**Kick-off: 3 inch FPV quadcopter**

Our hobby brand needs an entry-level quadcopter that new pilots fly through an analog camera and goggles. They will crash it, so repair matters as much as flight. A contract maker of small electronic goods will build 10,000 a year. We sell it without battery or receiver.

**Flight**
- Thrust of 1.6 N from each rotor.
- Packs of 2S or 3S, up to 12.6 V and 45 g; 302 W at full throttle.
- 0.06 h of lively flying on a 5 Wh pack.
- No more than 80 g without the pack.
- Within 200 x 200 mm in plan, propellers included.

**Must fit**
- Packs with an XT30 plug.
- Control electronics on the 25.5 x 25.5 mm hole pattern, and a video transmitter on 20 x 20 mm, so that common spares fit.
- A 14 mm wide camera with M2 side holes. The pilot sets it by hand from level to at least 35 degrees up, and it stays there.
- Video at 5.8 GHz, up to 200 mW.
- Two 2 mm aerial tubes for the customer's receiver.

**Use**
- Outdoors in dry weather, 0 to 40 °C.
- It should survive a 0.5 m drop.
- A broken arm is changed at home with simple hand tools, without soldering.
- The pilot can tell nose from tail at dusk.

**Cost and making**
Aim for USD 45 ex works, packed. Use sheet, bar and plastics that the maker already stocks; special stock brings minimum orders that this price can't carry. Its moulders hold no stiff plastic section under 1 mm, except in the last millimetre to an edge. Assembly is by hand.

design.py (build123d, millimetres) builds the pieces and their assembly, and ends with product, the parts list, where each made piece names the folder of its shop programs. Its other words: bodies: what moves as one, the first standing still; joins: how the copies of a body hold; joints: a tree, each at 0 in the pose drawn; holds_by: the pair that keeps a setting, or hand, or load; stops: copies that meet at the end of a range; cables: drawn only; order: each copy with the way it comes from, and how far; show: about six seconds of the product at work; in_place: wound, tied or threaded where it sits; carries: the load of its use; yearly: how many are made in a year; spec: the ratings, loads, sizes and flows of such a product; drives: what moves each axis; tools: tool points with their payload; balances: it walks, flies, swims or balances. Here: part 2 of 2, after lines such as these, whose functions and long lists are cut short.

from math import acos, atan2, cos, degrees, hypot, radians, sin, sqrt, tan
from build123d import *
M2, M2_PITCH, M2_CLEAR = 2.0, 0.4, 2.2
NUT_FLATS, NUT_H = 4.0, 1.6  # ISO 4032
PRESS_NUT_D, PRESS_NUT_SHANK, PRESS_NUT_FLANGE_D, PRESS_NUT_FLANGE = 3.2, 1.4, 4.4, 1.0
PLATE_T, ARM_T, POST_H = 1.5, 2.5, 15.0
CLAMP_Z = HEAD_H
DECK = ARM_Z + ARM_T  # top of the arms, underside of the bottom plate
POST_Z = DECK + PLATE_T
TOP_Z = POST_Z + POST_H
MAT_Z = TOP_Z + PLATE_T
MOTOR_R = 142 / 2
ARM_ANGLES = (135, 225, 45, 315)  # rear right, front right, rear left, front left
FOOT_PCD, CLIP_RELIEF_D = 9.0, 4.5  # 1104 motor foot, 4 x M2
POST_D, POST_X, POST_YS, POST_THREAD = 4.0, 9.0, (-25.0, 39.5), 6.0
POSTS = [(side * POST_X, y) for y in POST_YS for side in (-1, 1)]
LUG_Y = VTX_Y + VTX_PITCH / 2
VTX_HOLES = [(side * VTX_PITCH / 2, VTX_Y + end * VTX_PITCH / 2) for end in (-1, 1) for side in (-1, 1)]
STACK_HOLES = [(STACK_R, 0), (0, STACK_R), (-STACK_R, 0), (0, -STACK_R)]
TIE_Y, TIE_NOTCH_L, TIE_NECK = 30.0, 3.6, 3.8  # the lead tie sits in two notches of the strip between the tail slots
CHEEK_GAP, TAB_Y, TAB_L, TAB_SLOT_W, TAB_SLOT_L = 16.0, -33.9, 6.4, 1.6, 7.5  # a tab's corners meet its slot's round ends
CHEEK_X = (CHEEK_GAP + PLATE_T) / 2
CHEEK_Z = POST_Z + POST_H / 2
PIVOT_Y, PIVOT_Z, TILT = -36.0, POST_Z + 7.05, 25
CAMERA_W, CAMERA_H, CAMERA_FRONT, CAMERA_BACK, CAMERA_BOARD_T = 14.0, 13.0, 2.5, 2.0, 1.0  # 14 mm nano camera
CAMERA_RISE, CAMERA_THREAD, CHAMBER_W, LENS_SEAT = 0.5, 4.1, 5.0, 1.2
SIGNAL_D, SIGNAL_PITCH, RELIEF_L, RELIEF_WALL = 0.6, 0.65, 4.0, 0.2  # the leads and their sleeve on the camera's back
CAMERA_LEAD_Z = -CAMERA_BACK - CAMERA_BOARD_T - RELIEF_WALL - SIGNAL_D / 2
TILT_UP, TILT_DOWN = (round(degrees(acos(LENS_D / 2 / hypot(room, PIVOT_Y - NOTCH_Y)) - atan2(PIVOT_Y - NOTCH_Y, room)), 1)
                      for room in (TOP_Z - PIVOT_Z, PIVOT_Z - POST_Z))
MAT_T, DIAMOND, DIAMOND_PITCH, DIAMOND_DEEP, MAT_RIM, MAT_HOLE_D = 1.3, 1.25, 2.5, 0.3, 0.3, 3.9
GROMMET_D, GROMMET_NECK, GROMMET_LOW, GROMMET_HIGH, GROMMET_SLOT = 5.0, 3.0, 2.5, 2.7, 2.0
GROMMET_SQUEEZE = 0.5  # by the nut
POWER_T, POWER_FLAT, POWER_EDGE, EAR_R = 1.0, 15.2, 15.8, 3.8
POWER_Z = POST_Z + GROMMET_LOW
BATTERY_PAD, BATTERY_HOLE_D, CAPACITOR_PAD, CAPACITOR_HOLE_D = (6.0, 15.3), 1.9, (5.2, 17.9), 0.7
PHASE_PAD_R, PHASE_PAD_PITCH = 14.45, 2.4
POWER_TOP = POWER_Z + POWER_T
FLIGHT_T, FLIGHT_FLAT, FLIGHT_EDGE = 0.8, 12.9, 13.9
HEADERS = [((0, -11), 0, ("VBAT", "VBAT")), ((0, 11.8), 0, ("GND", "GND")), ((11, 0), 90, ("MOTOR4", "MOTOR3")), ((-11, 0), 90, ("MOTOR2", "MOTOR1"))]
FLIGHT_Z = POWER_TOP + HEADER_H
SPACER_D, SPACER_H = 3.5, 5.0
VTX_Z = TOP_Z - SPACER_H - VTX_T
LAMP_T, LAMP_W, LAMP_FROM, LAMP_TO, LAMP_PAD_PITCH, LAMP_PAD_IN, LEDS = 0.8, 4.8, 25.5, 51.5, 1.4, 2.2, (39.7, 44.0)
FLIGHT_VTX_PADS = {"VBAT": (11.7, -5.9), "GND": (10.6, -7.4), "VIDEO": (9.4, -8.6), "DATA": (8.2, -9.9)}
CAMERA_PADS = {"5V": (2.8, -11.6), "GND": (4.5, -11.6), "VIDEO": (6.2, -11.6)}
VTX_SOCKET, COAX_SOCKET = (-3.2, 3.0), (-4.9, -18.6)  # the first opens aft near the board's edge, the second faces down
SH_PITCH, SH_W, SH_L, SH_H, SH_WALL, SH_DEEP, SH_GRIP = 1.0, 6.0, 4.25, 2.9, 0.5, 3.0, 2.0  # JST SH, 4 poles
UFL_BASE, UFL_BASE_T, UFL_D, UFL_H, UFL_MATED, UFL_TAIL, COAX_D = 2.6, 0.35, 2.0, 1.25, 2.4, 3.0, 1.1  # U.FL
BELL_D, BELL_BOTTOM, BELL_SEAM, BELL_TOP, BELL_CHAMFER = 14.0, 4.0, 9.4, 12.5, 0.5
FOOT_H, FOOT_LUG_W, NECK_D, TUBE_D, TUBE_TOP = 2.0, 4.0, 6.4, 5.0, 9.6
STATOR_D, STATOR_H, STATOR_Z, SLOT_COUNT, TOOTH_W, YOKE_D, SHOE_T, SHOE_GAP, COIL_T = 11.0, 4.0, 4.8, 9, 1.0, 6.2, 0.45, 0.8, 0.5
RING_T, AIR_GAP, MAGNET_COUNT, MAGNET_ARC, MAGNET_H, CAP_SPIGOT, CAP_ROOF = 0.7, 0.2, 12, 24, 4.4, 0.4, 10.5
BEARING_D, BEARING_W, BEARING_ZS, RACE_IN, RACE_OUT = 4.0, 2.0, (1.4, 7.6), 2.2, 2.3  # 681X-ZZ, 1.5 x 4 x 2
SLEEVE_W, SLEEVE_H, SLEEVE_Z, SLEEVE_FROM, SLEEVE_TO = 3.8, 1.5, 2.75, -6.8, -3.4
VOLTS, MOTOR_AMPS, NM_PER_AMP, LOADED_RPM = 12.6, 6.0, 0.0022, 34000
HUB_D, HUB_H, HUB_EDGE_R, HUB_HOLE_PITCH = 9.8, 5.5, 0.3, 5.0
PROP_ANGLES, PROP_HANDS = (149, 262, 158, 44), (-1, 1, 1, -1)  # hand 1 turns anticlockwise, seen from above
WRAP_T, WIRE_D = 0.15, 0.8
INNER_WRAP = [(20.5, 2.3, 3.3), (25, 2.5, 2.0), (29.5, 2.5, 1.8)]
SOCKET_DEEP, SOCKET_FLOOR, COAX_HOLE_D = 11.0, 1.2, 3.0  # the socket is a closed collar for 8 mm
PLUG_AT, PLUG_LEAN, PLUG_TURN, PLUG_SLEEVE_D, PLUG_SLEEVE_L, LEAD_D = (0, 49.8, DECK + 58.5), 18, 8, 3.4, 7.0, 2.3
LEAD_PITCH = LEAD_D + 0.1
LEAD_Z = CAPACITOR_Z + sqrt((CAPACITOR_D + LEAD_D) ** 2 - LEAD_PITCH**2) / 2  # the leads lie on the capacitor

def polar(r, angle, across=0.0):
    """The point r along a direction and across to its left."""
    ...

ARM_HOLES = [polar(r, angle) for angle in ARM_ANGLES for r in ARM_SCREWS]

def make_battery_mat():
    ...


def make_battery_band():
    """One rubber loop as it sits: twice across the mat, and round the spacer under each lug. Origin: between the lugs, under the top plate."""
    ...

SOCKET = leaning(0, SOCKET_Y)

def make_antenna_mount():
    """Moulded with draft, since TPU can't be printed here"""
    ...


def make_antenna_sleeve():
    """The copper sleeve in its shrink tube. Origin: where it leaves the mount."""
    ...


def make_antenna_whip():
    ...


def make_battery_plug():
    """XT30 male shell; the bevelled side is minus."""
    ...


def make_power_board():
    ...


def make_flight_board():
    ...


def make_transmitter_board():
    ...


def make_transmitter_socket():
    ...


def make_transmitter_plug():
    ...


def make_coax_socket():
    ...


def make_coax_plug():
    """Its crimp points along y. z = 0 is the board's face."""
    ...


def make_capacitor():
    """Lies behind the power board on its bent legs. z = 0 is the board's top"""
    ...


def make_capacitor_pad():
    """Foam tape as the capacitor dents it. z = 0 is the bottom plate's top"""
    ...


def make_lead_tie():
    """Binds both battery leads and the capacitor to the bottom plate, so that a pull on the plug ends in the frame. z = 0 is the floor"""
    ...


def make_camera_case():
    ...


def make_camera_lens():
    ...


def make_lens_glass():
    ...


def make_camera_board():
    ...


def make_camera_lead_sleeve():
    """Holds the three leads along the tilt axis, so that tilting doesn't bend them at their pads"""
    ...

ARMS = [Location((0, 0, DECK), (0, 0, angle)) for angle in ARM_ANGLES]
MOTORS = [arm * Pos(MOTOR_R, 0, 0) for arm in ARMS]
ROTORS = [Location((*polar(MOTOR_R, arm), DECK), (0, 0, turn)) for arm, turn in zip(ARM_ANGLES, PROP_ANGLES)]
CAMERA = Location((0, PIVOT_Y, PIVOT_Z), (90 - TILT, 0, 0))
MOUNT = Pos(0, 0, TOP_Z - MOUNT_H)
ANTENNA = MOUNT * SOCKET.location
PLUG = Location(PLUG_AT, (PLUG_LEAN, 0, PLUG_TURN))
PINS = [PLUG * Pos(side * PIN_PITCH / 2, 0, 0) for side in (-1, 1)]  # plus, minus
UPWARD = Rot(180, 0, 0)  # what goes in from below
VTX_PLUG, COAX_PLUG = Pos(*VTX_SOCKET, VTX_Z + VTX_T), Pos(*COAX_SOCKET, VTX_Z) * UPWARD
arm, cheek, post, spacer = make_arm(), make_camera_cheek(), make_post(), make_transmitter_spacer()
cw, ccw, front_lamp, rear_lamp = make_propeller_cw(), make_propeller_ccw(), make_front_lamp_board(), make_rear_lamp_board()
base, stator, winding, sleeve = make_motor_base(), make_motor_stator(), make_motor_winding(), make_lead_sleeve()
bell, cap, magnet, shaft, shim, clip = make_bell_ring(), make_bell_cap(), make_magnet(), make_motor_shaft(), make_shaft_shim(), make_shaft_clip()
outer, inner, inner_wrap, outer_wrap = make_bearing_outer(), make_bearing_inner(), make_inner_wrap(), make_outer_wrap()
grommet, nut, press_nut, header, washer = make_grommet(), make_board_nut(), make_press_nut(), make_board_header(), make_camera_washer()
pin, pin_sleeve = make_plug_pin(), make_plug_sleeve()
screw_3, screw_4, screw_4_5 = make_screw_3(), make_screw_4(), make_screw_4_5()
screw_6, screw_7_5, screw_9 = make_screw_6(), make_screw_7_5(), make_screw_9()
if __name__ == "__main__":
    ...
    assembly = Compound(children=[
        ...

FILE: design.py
        *[Location(Plane.YZ.offset(side * CHEEK_X - PLATE_T / 2)) * Pos(0, CHEEK_Z, 0) * cheek for side in (-1, 1)],  # Camera cheek
        *[Pos(x, y, POST_Z) * post for x, y in POSTS],  # Post
        *[Pos(x, y, TOP_Z - SPACER_H) * spacer for x, y in VTX_HOLES],  # Transmitter spacer
        Pos(0, 0, MAT_Z) * make_battery_mat(),  # Battery mat-1
        Pos(0, LUG_Y, TOP_Z) * make_battery_band(),  # Battery band-1
        MOUNT * make_antenna_mount(),  # Antenna mount-1
        ANTENNA * make_antenna_sleeve(),  # Antenna sleeve-1
        ANTENNA * make_antenna_whip(),  # Antenna whip-1
        PLUG * make_battery_plug(),  # Battery plug-1
        *[place * pin for place in PINS],  # Plug pin
        *[place * pin_sleeve for place in PINS],  # Plug sleeve
        Pos(0, 0, POWER_Z) * make_power_board(),  # Power board-1
        *[Location((x, y, POWER_TOP), (0, 0, turn)) * header for (x, y), turn, _ in HEADERS],  # Board header
        Pos(0, 0, FLIGHT_Z) * make_flight_board(),  # Flight board-1
        Pos(0, 0, VTX_Z) * make_transmitter_board(),  # Transmitter board-1
        VTX_PLUG * make_transmitter_socket(),  # Transmitter socket-1
        VTX_PLUG * make_transmitter_plug(),  # Transmitter plug-1
        COAX_PLUG * make_coax_socket(),  # Coax socket-1
        COAX_PLUG * make_coax_plug(),  # Coax plug-1
        Pos(0, 0, POWER_TOP) * make_capacitor(),  # Capacitor-1
        Pos(0, 0, POST_Z) * make_capacitor_pad(),  # Capacitor pad-1
        Pos(0, TIE_Y, 0) * make_lead_tie(),  # Lead tie-1
        *[Pos(x, y, POST_Z) * grommet for x, y in STACK_HOLES],  # Grommet
        *[place * front_lamp for place in ARMS[1::2]],  # Front lamp board
        *[place * rear_lamp for place in ARMS[::2]],  # Rear lamp board
        *[place * inner_wrap for place in ARMS],  # Inner wrap
        *[place * outer_wrap for place in ARMS],  # Outer wrap
        CAMERA * make_camera_case(),  # Camera case-1
        CAMERA * make_camera_lens(),  # Camera lens-1
        CAMERA * make_lens_glass(),  # Lens glass-1
        CAMERA * make_camera_board(),  # Camera board-1
        CAMERA * make_camera_lead_sleeve(),  # Camera lead sleeve-1
        *[Location((side * CAMERA_W / 2, PIVOT_Y, PIVOT_Z), (0, side * 90, 0)) * washer for side in (-1, 1)],  # Camera washer
        *[place * base for place in MOTORS],  # Motor base
        *[place * stator for place in MOTORS],  # Motor stator
        *[place * winding for place in MOTORS],  # Motor winding
        *[place * sleeve for place in MOTORS],  # Lead sleeve
        *[place * Pos(0, 0, z) * outer for place in MOTORS for z in BEARING_ZS],  # Bearing outer
        *[place * Pos(0, 0, z) * inner for place in ROTORS for z in BEARING_ZS],  # Bearing inner
        *[place * bell for place in ROTORS],  # Bell ring
        *[place * cap for place in ROTORS],  # Bell cap
        *[place * Rot(0, 0, k * 360 / MAGNET_COUNT) * magnet for place in ROTORS for k in range(MAGNET_COUNT)],  # Magnet
        *[place * shaft for place in ROTORS],  # Motor shaft
        *[place * shim for place in ROTORS],  # Shaft shim
        *[place * clip for place in ROTORS],  # Shaft clip
        *[place * Pos(0, 0, BELL_TOP) * cw for place, hand in zip(ROTORS, PROP_HANDS) if hand < 0],  # Propeller CW
        *[place * Pos(0, 0, BELL_TOP) * ccw for place, hand in zip(ROTORS, PROP_HANDS) if hand > 0],  # Propeller CCW
        *[place * Pos(side * HUB_HOLE_PITCH / 2, 0, BELL_TOP + HUB_H) * screw_7_5 for place in ROTORS for side in (-1, 1)],  # Propeller screw
        *[Pos(x, y, POST_Z) * press_nut for x, y in ARM_HOLES],  # Press nut
        *[Pos(x, y, CLAMP_Z) * UPWARD * screw_6 for x, y in ARM_HOLES],  # Arm screw
        *[place * Pos(*polar(FOOT_PCD / 2, angle), -ARM_T) * UPWARD * screw_4_5 for place in MOTORS for angle in ARM_ANGLES],  # Motor screw
        *[Pos(x, y, z) * turn * screw_6 for z, turn in ((DECK, UPWARD), (MAT_Z, Rot())) for x, y in POSTS],  # Post screw
        *[Pos(x, y, DECK) * UPWARD * screw_9 for x, y in STACK_HOLES],  # Board screw
        *[Pos(x, y, POWER_TOP + GROMMET_HIGH - GROMMET_SQUEEZE) * nut for x, y in STACK_HOLES],  # Board nut
        *[Pos(x, y, MAT_Z) * screw_4 for x, y in VTX_HOLES],  # Spacer screw
        *[Pos(x, y, VTX_Z) * UPWARD * screw_3 for x, y in VTX_HOLES],  # Transmitter screw
        *[Location((side * (CHEEK_GAP / 2 + PLATE_T), PIVOT_Y, PIVOT_Z), (0, side * 90, 0)) * screw_6 for side in (-1, 1)],  # Camera screw
    ])


# ======== Product
def copies(name, last, first=1):
    return [f"{name}-{k}" for k in range(first, last + 1)]


def thread(male, start, end):
    return {"male": male, "d": M2, "pitch": M2_PITCH, "from": list(start), "to": list(end)}


def made(folder, material, finish, **more):
    return {"folder": folder, "material": material, "finish": finish, **more}


def bought(name, material, finish, grams=None, **more):
    return {"bought": name, "material": material, "finish": finish, **({"grams": grams} if grams else {}), **more}


def pan_screw(length):
    """The whole frame shakes, so every screw comes with a locking patch"""
    return bought(f"pan head screw M2x{length}, cross recess, with nylon thread lock patch", "steel", "blackened steel",
                  threads=[thread(True, (0, 0, 0), (0, 0, -length))])


def way(place, point, direction, body="frame"):
    """A cable's point and heading, given in a piece's coordinates."""
    at, ahead = (place * Pos(point)).position, (place * Pos(Vector(point) + Vector(direction))).position
    return [body, [round(v, 2) for v in at], [round(v, 3) for v in (ahead - at).normalized()]]


def cable(d, colour, *points):
    return {"d": d, "finish": f"{colour} plastic", "through": list(points)}


CARBON = ("phenolic laminate", "#26282d plastic")
MOTOR_UNIT = "brushless outrunner motor 1104, 4300 rpm/V, 12.6 V 6 A"  # at full throttle, cooled by its propeller; about 1 A in a hover
CAMERA_UNIT = "analog FPV nano camera 14 mm, 700 TVL, 1.8 mm lens, 5 V 0.5 W"
ANTENNA_UNIT = "5.8 GHz sleeve antenna with 110 mm of coax"
PLUG_UNIT = "XT30 male battery plug with sleeved 18 AWG leads, 15 A, 30 A peak"
CRAFT, ON_FLIGHT = Location(), Pos(0, 0, FLIGHT_Z + FLIGHT_T)
PROPS = ("Propeller CW-1", "Propeller CCW-1", "Propeller CCW-2", "Propeller CW-2")
LAMPS = ("Rear lamp board-1", "Front lamp board-1", "Rear lamp board-2", "Front lamp board-2")
CAMERA_PARTS = ["Camera case-1", "Camera lens-1", "Lens glass-1", "Camera board-1", "Camera lead sleeve-1"]
FIXED = [[f"Motor base-{n}", f"Motor stator-{n}", f"Motor winding-{n}", f"Lead sleeve-{n}", *copies("Bearing outer", 2 * n, 2 * n - 1)] for n in range(1, 5)]
TURNING = [[f"Bell cap-{n}", f"Bell ring-{n}", f"Motor shaft-{n}", f"Shaft shim-{n}", f"Shaft clip-{n}", *copies("Bearing inner", 2 * n, 2 * n - 1),
            *copies("Magnet", MAGNET_COUNT * n, MAGNET_COUNT * (n - 1) + 1)] for n in range(1, 5)]
UP, DOWN = [0, 0, 1], [0, 0, -1]
COLOURS = {"5V": "red", "VBAT": "red", "GND": "black", "VIDEO": "yellow", "DATA": "white"}


def phase_leads(place):
    """Three wires from the power board to the lamp board, and three on into the motor."""
    lying, on_lamp = POWER_TOP - DECK + WIRE_D / 2, LAMP_T + WIRE_D / 2
    for k in (-1, 0, 1):
        yield cable(WIRE_D, "black", way(place, (PHASE_PAD_R, k * PHASE_PAD_PITCH, lying), (1, 0, 0)),
                    way(place, (POWER_EDGE - 0.2, k * PHASE_PAD_PITCH, lying), (1, 0, 0)), way(place, (POWER_EDGE + 2.2, k * 1.9, lying - 1.2), (1, -k * 0.3, -0.9)),
                    way(place, (INNER_WRAP[0][0], k * 1.3, 2.7), (1, 0, -0.45)), way(place, (LAMP_FROM - 0.5, k * LAMP_PAD_PITCH, on_lamp + 0.1), (1, 0, -0.1)),
                    way(place, (LAMP_FROM + LAMP_PAD_IN, k * LAMP_PAD_PITCH, on_lamp), (1, 0, 0)))
        yield cable(WIRE_D, "black", way(place, (LAMP_TO - LAMP_PAD_IN, k * LAMP_PAD_PITCH, on_lamp), (1, 0, 0)),
                    way(place, (LAMP_TO + 1, k * LAMP_PAD_PITCH, on_lamp), (1, 0, 0)),
                    way(place, (MOTOR_R + SLEEVE_FROM - 1, k * 0.95, SLEEVE_Z), (1, 0, 0)), way(place, (MOTOR_R + SLEEVE_TO, k * 0.95, SLEEVE_Z), (1, 0, 0)))


def battery_lead(side, colour):
    x, y = BATTERY_PAD
    pair = side * LEAD_PITCH / 2
    return cable(LEAD_D, colour, way(CRAFT, (side * x, y, POWER_TOP), (0, 0.5, 1)), way(CRAFT, (side * 3.6, 22, LEAD_Z + 0.4), (-side * 0.5, 1, 0.1)),
                 way(CRAFT, (pair, TIE_Y, LEAD_Z), (0, 1, 0)), way(CRAFT, (pair, 37, DECK + 12.2), (0, 1, 0.8)),
                 way(CRAFT, (pair, 44, DECK + 18.7), (0, 1, 1)), way(CRAFT, (pair, 53.7, DECK + 30.5), (0, 0.5, 1)),
                 way(CRAFT, (pair, 55.4, DECK + 42), (0, -0.15, 1)), way(PINS[side > 0], (0, 0, -PLUG_SLEEVE_L - 0.5), UP), way(PINS[side > 0], (0, 0, 0), UP))


def camera_lead(net):
    x, y = CAMERA_PADS[net]
    k = list(CAMERA_PADS).index(net) - 1
    return cable(SIGNAL_D, COLOURS[net], way(ON_FLIGHT, (x, y, 0.3), (0, -1, 0.3)), way(CRAFT, (4.6 + k, -17, DECK + 8), (0, -1, -0.2)),
                 way(CRAFT, (4.6 + k * SIGNAL_PITCH, -24.5, DECK + 4.5 + k * SIGNAL_PITCH), (0, -1, 0)),  # slack for the tilt
                 way(CAMERA, (RELIEF_L / 2 + 3, k * SIGNAL_PITCH, CAMERA_LEAD_Z - 2.5), (0, 0, 1), "camera"),
                 *[way(CAMERA, (along, k * SIGNAL_PITCH, CAMERA_LEAD_Z), (-1, 0, 0), "camera") for along in (RELIEF_L / 2, -RELIEF_L / 2)],
                 way(CAMERA, (-RELIEF_L, k * 2 * SIGNAL_PITCH, CAMERA_LEAD_Z + RELIEF_WALL), (-1, 0, 0.2), "camera"))


def transmitter_lead(net):
    """Soldered to the flight board and plugged at the transmitter. Its loop in the tail lets the top deck lie beside the craft."""
    k = (len(FLIGHT_VTX_PADS) - 1) / 2 - list(FLIGHT_VTX_PADS).index(net)
    lane, low, rise, turn = k * SIGNAL_PITCH, VTX_Z - 0.7, 2.2, 18
    return cable(SIGNAL_D, COLOURS[net], way(ON_FLIGHT, (*FLIGHT_VTX_PADS[net], 0.3), (-1, 0.5, 0.8)), way(CRAFT, (5.5 + 1.5 * lane, -4 + lane, low), (-0.7, 1, 0)),
                 way(CRAFT, (1 + lane, 7, low), (-0.2, 1, 0)), way(CRAFT, (lane, turn, low), (0, 1, 0)), way(CRAFT, (lane, turn + rise, low + rise), UP),
                 way(CRAFT, (lane, turn, low + 2 * rise), (0, -1, 0)), way(VTX_PLUG, (k * SH_PITCH, SH_GRIP, SH_H / 2), (0, -1, 0)))


def coax():
    """From under the transmitter round its front edge, and aft over it: long enough to plug in with the top deck upside down beside the craft."""
    x, y = COAX_SOCKET[0], COAX_SOCKET[1] - UFL_TAIL
    low, rise = VTX_Z - UFL_MATED + COAX_D / 2 + 0.15, 3.4
    return cable(COAX_D, "black", way(CRAFT, (x, y, low), (0, -1, 0)), way(CRAFT, (x, y - rise, low + rise), UP), way(CRAFT, (x, y, low + 2 * rise), (0, 1, 0)),
                 way(CRAFT, (1, -4, low + 2 * rise), (0.3, 1, 0)), way(CRAFT, (4.8, 11, DECK + 14.6), (0.3, 1, -0.15)), way(CRAFT, (8.4, 22, DECK + 12), (0.2, 1, -0.4)),
                 way(CRAFT, (7.6, 30, DECK + 8), (-0.4, 1, -0.5)), way(CRAFT, (2.4, 38, DECK + 4.9), (-0.7, 1, 0)),
                 way(ANTENNA, (0, 0, -SOCKET_DEEP - SOCKET_FLOOR - 1), UP), way(ANTENNA, (0, 0, -SOCKET_DEEP), UP))


# Rails. VBAT: 2S or 3S pack, 7.4 to 12.6 V, 24.5 A at most, from the XT30 plug over two 18 AWG leads to the power board.
#   5 V, 1 A: step-down converter on the flight board, for camera, receiver pads and its 3.3 V regulator. The converter and the USB socket each
#   feed it through a diode, so USB can't reach VBAT or the bridges.
#   3.3 V, 0.3 A: processor, inertial sensor, display chip. A second regulator, on the power board and fed from VBAT, supplies the motor controllers.
# Motors 1 to 4: three half bridges each on the power board, 6 A, over three thin-walled 28 AWG wires, the lamp board and three more. They need no
#   encoder and no brake: the controllers commutate from back EMF and slow the rotors electrically (complementary PWM, 24 kHz, 1 us dead time).
# Lamps: two LEDs an arm, fed from two phases. Camera: 5 V, ground and video from the flight board.
# Transmitter: VBAT, ground, video and a data wire from the flight board to its JST SH plug; coax from its U.FL plug to the antenna.
# Stop: the plug is the only isolator, and there is no fuse; disarming or loss of signal shuts all bridges. The flight board measures the pack
#   and warns when it runs low. Pack and receiver are not sold with the craft.
CABLES = [
    battery_lead(-1, "red"), battery_lead(1, "black"),
    *[lead for place in ARMS for lead in phase_leads(place)],
    *[camera_lead(net) for net in CAMERA_PADS],
    *[transmitter_lead(net) for net in FLIGHT_VTX_PADS],
    coax(),
]

product = {
    "name": "3 inch FPV quadcopter",
    "yearly": 10000,
    "pieces": {
        "Bottom plate": made("bottom_plate", *CARBON),
        "Clamp plate": made("clamp_plate", *CARBON),
        "Top plate": made("top_plate", *CARBON),
        "Arm": made("arm", *CARBON),
        "Camera cheek": made("camera_cheek", *CARBON),
        "Post": made("post", "aluminium 6061-T6", "black anodised",
                     threads=[thread(False, (0, 0, 0), (0, 0, POST_THREAD)), thread(False, (0, 0, POST_H), (0, 0, POST_H - POST_THREAD))]),
        "Transmitter spacer": made("transmitter_spacer", "aluminium 6061-T6", "black anodised", threads=[thread(False, (0, 0, 0), (0, 0, SPACER_H))]),
        "Battery mat": made("battery_mat", "rubber EPDM", "#34363c plastic"),
        "Antenna mount": made("antenna_mount", "TPU", "#d2f01e plastic"),
        "Propeller CW": made("propeller_cw", "PC", "#a6ee3c plastic"),
        "Propeller CCW": made("propeller_ccw", "PC", "#a6ee3c plastic"),
        "Power board": made("power_board", "FR4", "black plastic"),
        "Flight board": made("flight_board", "FR4", "black plastic"),
        "Transmitter board": made("transmitter_board", "FR4", "black plastic"),
        "Front lamp board": made("front_lamp_board", "FR4", "black plastic"),
        "Rear lamp board": made("rear_lamp_board", "FR4", "black plastic"),
        "Motor base": bought(MOTOR_UNIT, "aluminium", "#55565a paint", 0.6,
                             threads=[thread(False, (*polar(FOOT_PCD / 2, a), 0), (*polar(FOOT_PCD / 2, a), FOOT_H)) for a in ARM_ANGLES]),
        "Motor stator": bought(MOTOR_UNIT, "electrical steel M270-35A", "#3d6b4a paint", 1.25),
        "Motor winding": bought(MOTOR_UNIT, "copper", "copper", 1.1),
        "Lead sleeve": bought(MOTOR_UNIT, "PVC", "#c8382c plastic", 0.02),
        "Bearing outer": bought(MOTOR_UNIT, "bearing steel 100Cr6", "steel", 0.1),
        "Bearing inner": bought(MOTOR_UNIT, "bearing steel 100Cr6", "steel", 0.03),
        "Bell ring": bought(MOTOR_UNIT, "steel", "#77757a paint", 1.2),
        "Bell cap": bought(MOTOR_UNIT, "aluminium", "#a9a8ad paint", 0.75,
                           threads=[thread(False, (*polar(HUB_HOLE_PITCH / 2, a), BELL_TOP), (*polar(HUB_HOLE_PITCH / 2, a), CAP_ROOF)) for a in range(0, 360, 90)]),
        "Magnet": bought(MOTOR_UNIT, "neodymium", "nickel", 0.05),
        "Motor shaft": bought(MOTOR_UNIT, "stainless steel 420", "steel", 0.24),
        "Shaft shim": bought(MOTOR_UNIT, "brass", "brass"),
        "Shaft clip": bought(MOTOR_UNIT, "spring steel", "blackened steel"),
        "Camera case": bought(CAMERA_UNIT, "ABS", "black plastic", 0.7,
                              threads=[thread(False, (side * CAMERA_W / 2, 0, 0), (side * (CAMERA_W / 2 - CAMERA_THREAD), 0, 0)) for side in (-1, 1)]),
        "Camera lens": bought(CAMERA_UNIT, "ABS", "black plastic", 0.7),
        "Lens glass": bought(CAMERA_UNIT, "glass", "#3a3140 plastic", 0.1),
        "Camera board": bought(CAMERA_UNIT, "FR4", "#3f7a5a plastic", 0.5),
        "Camera lead sleeve": bought(CAMERA_UNIT, "PVC", "black plastic", 0.01),
        "Camera washer": bought("nylon spacer washer M2, 4 x 1", "PA6", "black plastic"),
        "Antenna sleeve": bought(ANTENNA_UNIT, "copper", "black rubber", 0.7),
        "Antenna whip": bought(ANTENNA_UNIT, "copper", "white plastic", 0.02),
        "Battery plug": bought(PLUG_UNIT, "PA6", "#f2a434 plastic", 0.5),
        "Plug pin": bought(PLUG_UNIT, "brass", "gold", 0.25),
        "Plug sleeve": bought(PLUG_UNIT, "PVC", "black rubber", 0.03),
        "Capacitor": bought("electrolytic capacitor 220 uF 25 V, 6.3 x 11", "aluminium", "#20261f plastic", 0.6),
        "Capacitor pad": bought("double-sided foam tape 1.5 mm", "foam", "black rubber"),
        "Lead tie": bought("cable tie 1.8 x 71, 80 N", "PA6", "black plastic"),
        "Board header": bought("pin header 1 x 2, 2 mm pitch, 2 mm spacer, 2 A a pin", "brass", "black plastic", 0.04),
        "Transmitter socket": bought("JST SH socket SM04B-SRSS-TB, 1 A", "PA6", "white plastic"),
        "Transmitter plug": bought("JST SH plug SHR-04V-S with crimped 30 AWG leads, 1 A", "PA6", "white plastic"),
        "Coax socket": bought("U.FL socket U.FL-R-SMT-1", "brass", "gold", 0.02),
        "Coax plug": bought("U.FL plug, crimped on the antenna's coax", "brass", "gold", 0.05),
        "Grommet": bought("silicone grommet M2 for 3 mm board holes", "silicone", "#e0cc3c plastic"),
        "Battery band": bought("rubber battery band 5 x 0.8, 70 round when slack", "rubber NR", "#3a3e48 plastic"),
        "Inner wrap": bought("PVC insulating tape", "PVC", "#1d2026 plastic", flexible=True),
        "Outer wrap": bought("PVC insulating tape, wide", "PVC", "#1d2026 plastic", flexible=True),
        "Press nut": bought("knurled press nut M2", "steel", "blackened steel", threads=[thread(False, (0, 0, -PRESS_NUT_SHANK), (0, 0, PRESS_NUT_FLANGE))]),
        "Board nut": bought("nylon hexagon nut M2", "PA6", "black plastic", threads=[thread(False, (0, 0, 0), (0, 0, NUT_H))]),
        "Arm screw": pan_screw(6), "Post screw": pan_screw(6), "Motor screw": pan_screw(4.5), "Board screw": pan_screw(9),
        "Spacer screw": pan_screw(4), "Transmitter screw": pan_screw(3), "Camera screw": pan_screw(6),
        "Propeller screw": pan_screw(7.5),  # a push fit alone would slip or crack the hub in flight
    },
    "bodies": {"frame": ["Bottom plate-1"],
               **{f"rotor {n + 1}": [*TURNING[n], PROPS[n], *copies("Propeller screw", 2 * n + 2, 2 * n + 1)] for n in range(4)},
               "camera": CAMERA_PARTS + copies("Camera screw", 2)},
    "joins": [
        *[[nut, "Bottom plate-1", "press"] for nut in copies("Press nut", 8)],
        *[[LAMPS[n], f"Arm-{n + 1}", "glue"] for n in range(4)],  # double-sided tape, which also insulates the board from the arm
        *[[f"{tape} wrap-{n}", f"Arm-{n}", "glue"] for tape in ("Inner", "Outer") for n in range(1, 5)],
        *[[header, board, "solder"] for header in copies("Board header", len(HEADERS)) for board in ("Power board-1", "Flight board-1")],
        *[[f"{lead} socket-1", "Transmitter board-1", "solder"] for lead in ("Transmitter", "Coax")],
        *[[f"{lead} plug-1", f"{lead} socket-1", "press"] for lead in ("Transmitter", "Coax")],
        ["Capacitor-1", "Power board-1", "solder"],
        *[["Capacitor pad-1", other, "glue"] for other in ("Capacitor-1", "Bottom plate-1")],
        ["Lead tie-1", "Bottom plate-1", "tie"],
        ["Battery mat-1", "Top plate-1", "glue"],
        *[["Antenna mount-1", post, "press"] for post in copies("Post", 4, 3)],
        ["Antenna sleeve-1", "Antenna mount-1", "press"],
        ["Camera lens-1", "Camera case-1", "glue"],  # screwed in to focus on an M7 thread, then glued
        ["Lens glass-1", "Camera lens-1", "glue"],
    ],
    "joints": [
        *[{"name": f"rotor {n + 1}", "type": "hinge", "on": "frame", "moves": f"rotor {n + 1}", "at": [*polar(MOTOR_R, ARM_ANGLES[n]), DECK + STATOR_Z],
           "axis": [0, 0, PROP_HANDS[n]]} for n in range(4)],
        {"name": "camera tilt", "type": "hinge", "on": "frame", "moves": "camera", "at": [0, PIVOT_Y, PIVOT_Z], "axis": [-1, 0, 0],
         "range": [-TILT_DOWN - TILT, TILT_UP - TILT], "holds_by": ["Camera washer-2", "Camera case-1"]},
    ],
    "stops": [{"joint": "camera tilt", "at": TILT_UP - TILT, "between": ["Camera lens-1", "Top plate-1"]},
              {"joint": "camera tilt", "at": -TILT_DOWN - TILT, "between": ["Camera lens-1", "Bottom plate-1"]}],
    "drives": [{"joint": f"rotor {n}", "by": [f"Motor stator-{n}", f"Bell ring-{n}"], "rated": 5 * NM_PER_AMP, "peak": MOTOR_AMPS * NM_PER_AMP,
                "speed": LOADED_RPM * 6, "brake": False} for n in range(1, 5)],
    "tools": [{"on": "Battery mat-1", "at": [0, LUG_Y, MAT_Z + MAT_T], "payload_kg": 0.045}],
    "balances": True,
    "cables": CABLES,
    "order": [
        {"put": ["Bottom plate-1"]},
        {"put": copies("Press nut", 8), "from": UP, "travel": 5},
        *[{"put": [arm], "from": DOWN, "travel": 6} for arm in copies("Arm", 4)],
        {"put": ["Clamp plate-1"], "from": DOWN, "travel": 6},
        {"put": copies("Arm screw", 8), "from": DOWN, "travel": 10},
        {"put": copies("Post", 4), "from": UP, "travel": 10},
        {"put": copies("Post screw", 4), "from": DOWN, "travel": 12},
        *[{"put": FIXED[n] + TURNING[n], "from": UP, "travel": 10} for n in range(4)],
        {"put": copies("Motor screw", 16), "from": DOWN, "travel": 8},
        {"put": list(LAMPS), "from": UP, "travel": 8},
        {"put": ["Capacitor pad-1"], "from": UP, "travel": 8},
        {"group": "control unit", "steps": [
            {"put": ["Power board-1"]},  # with the battery and phase leads soldered on
            {"put": copies("Board header", len(HEADERS)), "from": UP, "travel": 5},
            {"put": ["Flight board-1"], "from": UP, "travel": 8},
            {"put": ["Capacitor-1"], "from": UP, "travel": 8},
            *[{"put": [f"Grommet-{n + 1}"], "from": [*polar(1, 90 * n), 0], "travel": 8} for n in range(4)]]},
        {"put": ["@control unit"], "from": UP, "travel": 25},
        {"put": copies("Board screw", 4), "from": DOWN, "travel": 16},
        {"put": copies("Board nut", 4), "from": UP, "travel": 15},
        {"put": copies("Inner wrap", 4) + copies("Outer wrap", 4), "in_place": "wound"},
        {"group": "camera cage", "steps": [
            {"put": CAMERA_PARTS},
            *[{"put": [f"{piece}-{n}"], "from": [side, 0, 0], "travel": 8} for piece in ("Camera washer", "Camera cheek", "Camera screw")
              for n, side in ((1, -1), (2, 1))]]},
        {"put": ["@camera cage"], "from": UP, "travel": 22},
        {"put": ["Antenna mount-1"], "from": UP, "travel": 12},

        {"put": ["Antenna sleeve-1", "Antenna whip-1"], "from": list(SOCKET.z_dir), "travel": 18},
        {"put": ["Battery plug-1", *copies("Plug pin", 2), *copies("Plug sleeve", 2)], "from": UP, "travel": 10},  # comes on its leads with the power board
        {"put": ["Lead tie-1"], "in_place": "tied"},
        {"group": "transmitter", "steps": [
            {"put": ["Transmitter board-1"]},
            {"put": ["Transmitter socket-1"], "from": UP, "travel": 4},
            {"put": ["Coax socket-1"], "from": DOWN, "travel": 4}]},
        {"group": "top deck", "steps": [  # it lies upside down beside the craft for its two plugs
            {"put": ["Top plate-1"]},
            {"put": ["Battery mat-1"], "from": UP, "travel": 6},
            {"put": copies("Transmitter spacer", 4), "from": DOWN, "travel": 6},
            {"put": copies("Spacer screw", 4), "from": UP, "travel": 8},
            {"put": ["@transmitter"], "from": DOWN, "travel": 8},
            {"put": copies("Transmitter screw", 4), "from": DOWN, "travel": 6},
            {"put": ["Transmitter plug-1"], "from": [0, 1, 0], "travel": 6},
            {"put": ["Coax plug-1"], "from": DOWN, "travel": 4}]},
        {"put": ["@top deck"], "from": UP, "travel": 20},
        {"put": copies("Post screw", 8, 5), "from": UP, "travel": 10},
        {"put": ["Battery band-1"], "in_place": "threaded"},  # stretched and hooked under the two lugs
        {"put": list(PROPS), "from": UP, "travel": 12},
        {"put": copies("Propeller screw", 8), "from": UP, "travel": 12},
    ],
    "show": [
        {"move": {"camera tilt": -TILT}, "seconds": 0.5},
        {"move": {"camera tilt": 40 - TILT}, "seconds": 0.7},
        {"move": {"camera tilt": 0}, "seconds": 0.4},
        {"light": True, "seconds": 0.4},
        {"move": {f"rotor {n}": 720 for n in range(1, 5)}, "seconds": 1.5},
        {"move": {f"rotor {n}": 3600 for n in range(1, 5)}, "seconds": 2.5, "steady": True},
    ],
    "carries": [{"on": ["Battery mat-1"], "newtons": 2.5}],  # a 45 g pack at full thrust
    # watts at full throttle; run_hours at the 80 W of a usual flight on a 5 Wh pack; loads are each rotor's full thrust
    "spec": {"grams": 71.6, "volts": VOLTS, "watts": 4 * VOLTS * MOTOR_AMPS, "run_hours": 0.06,
             "loads": [{"on": f"Motor base-{n}", "newtons": 1.6, "way": UP} for n in range(1, 5)]},
}
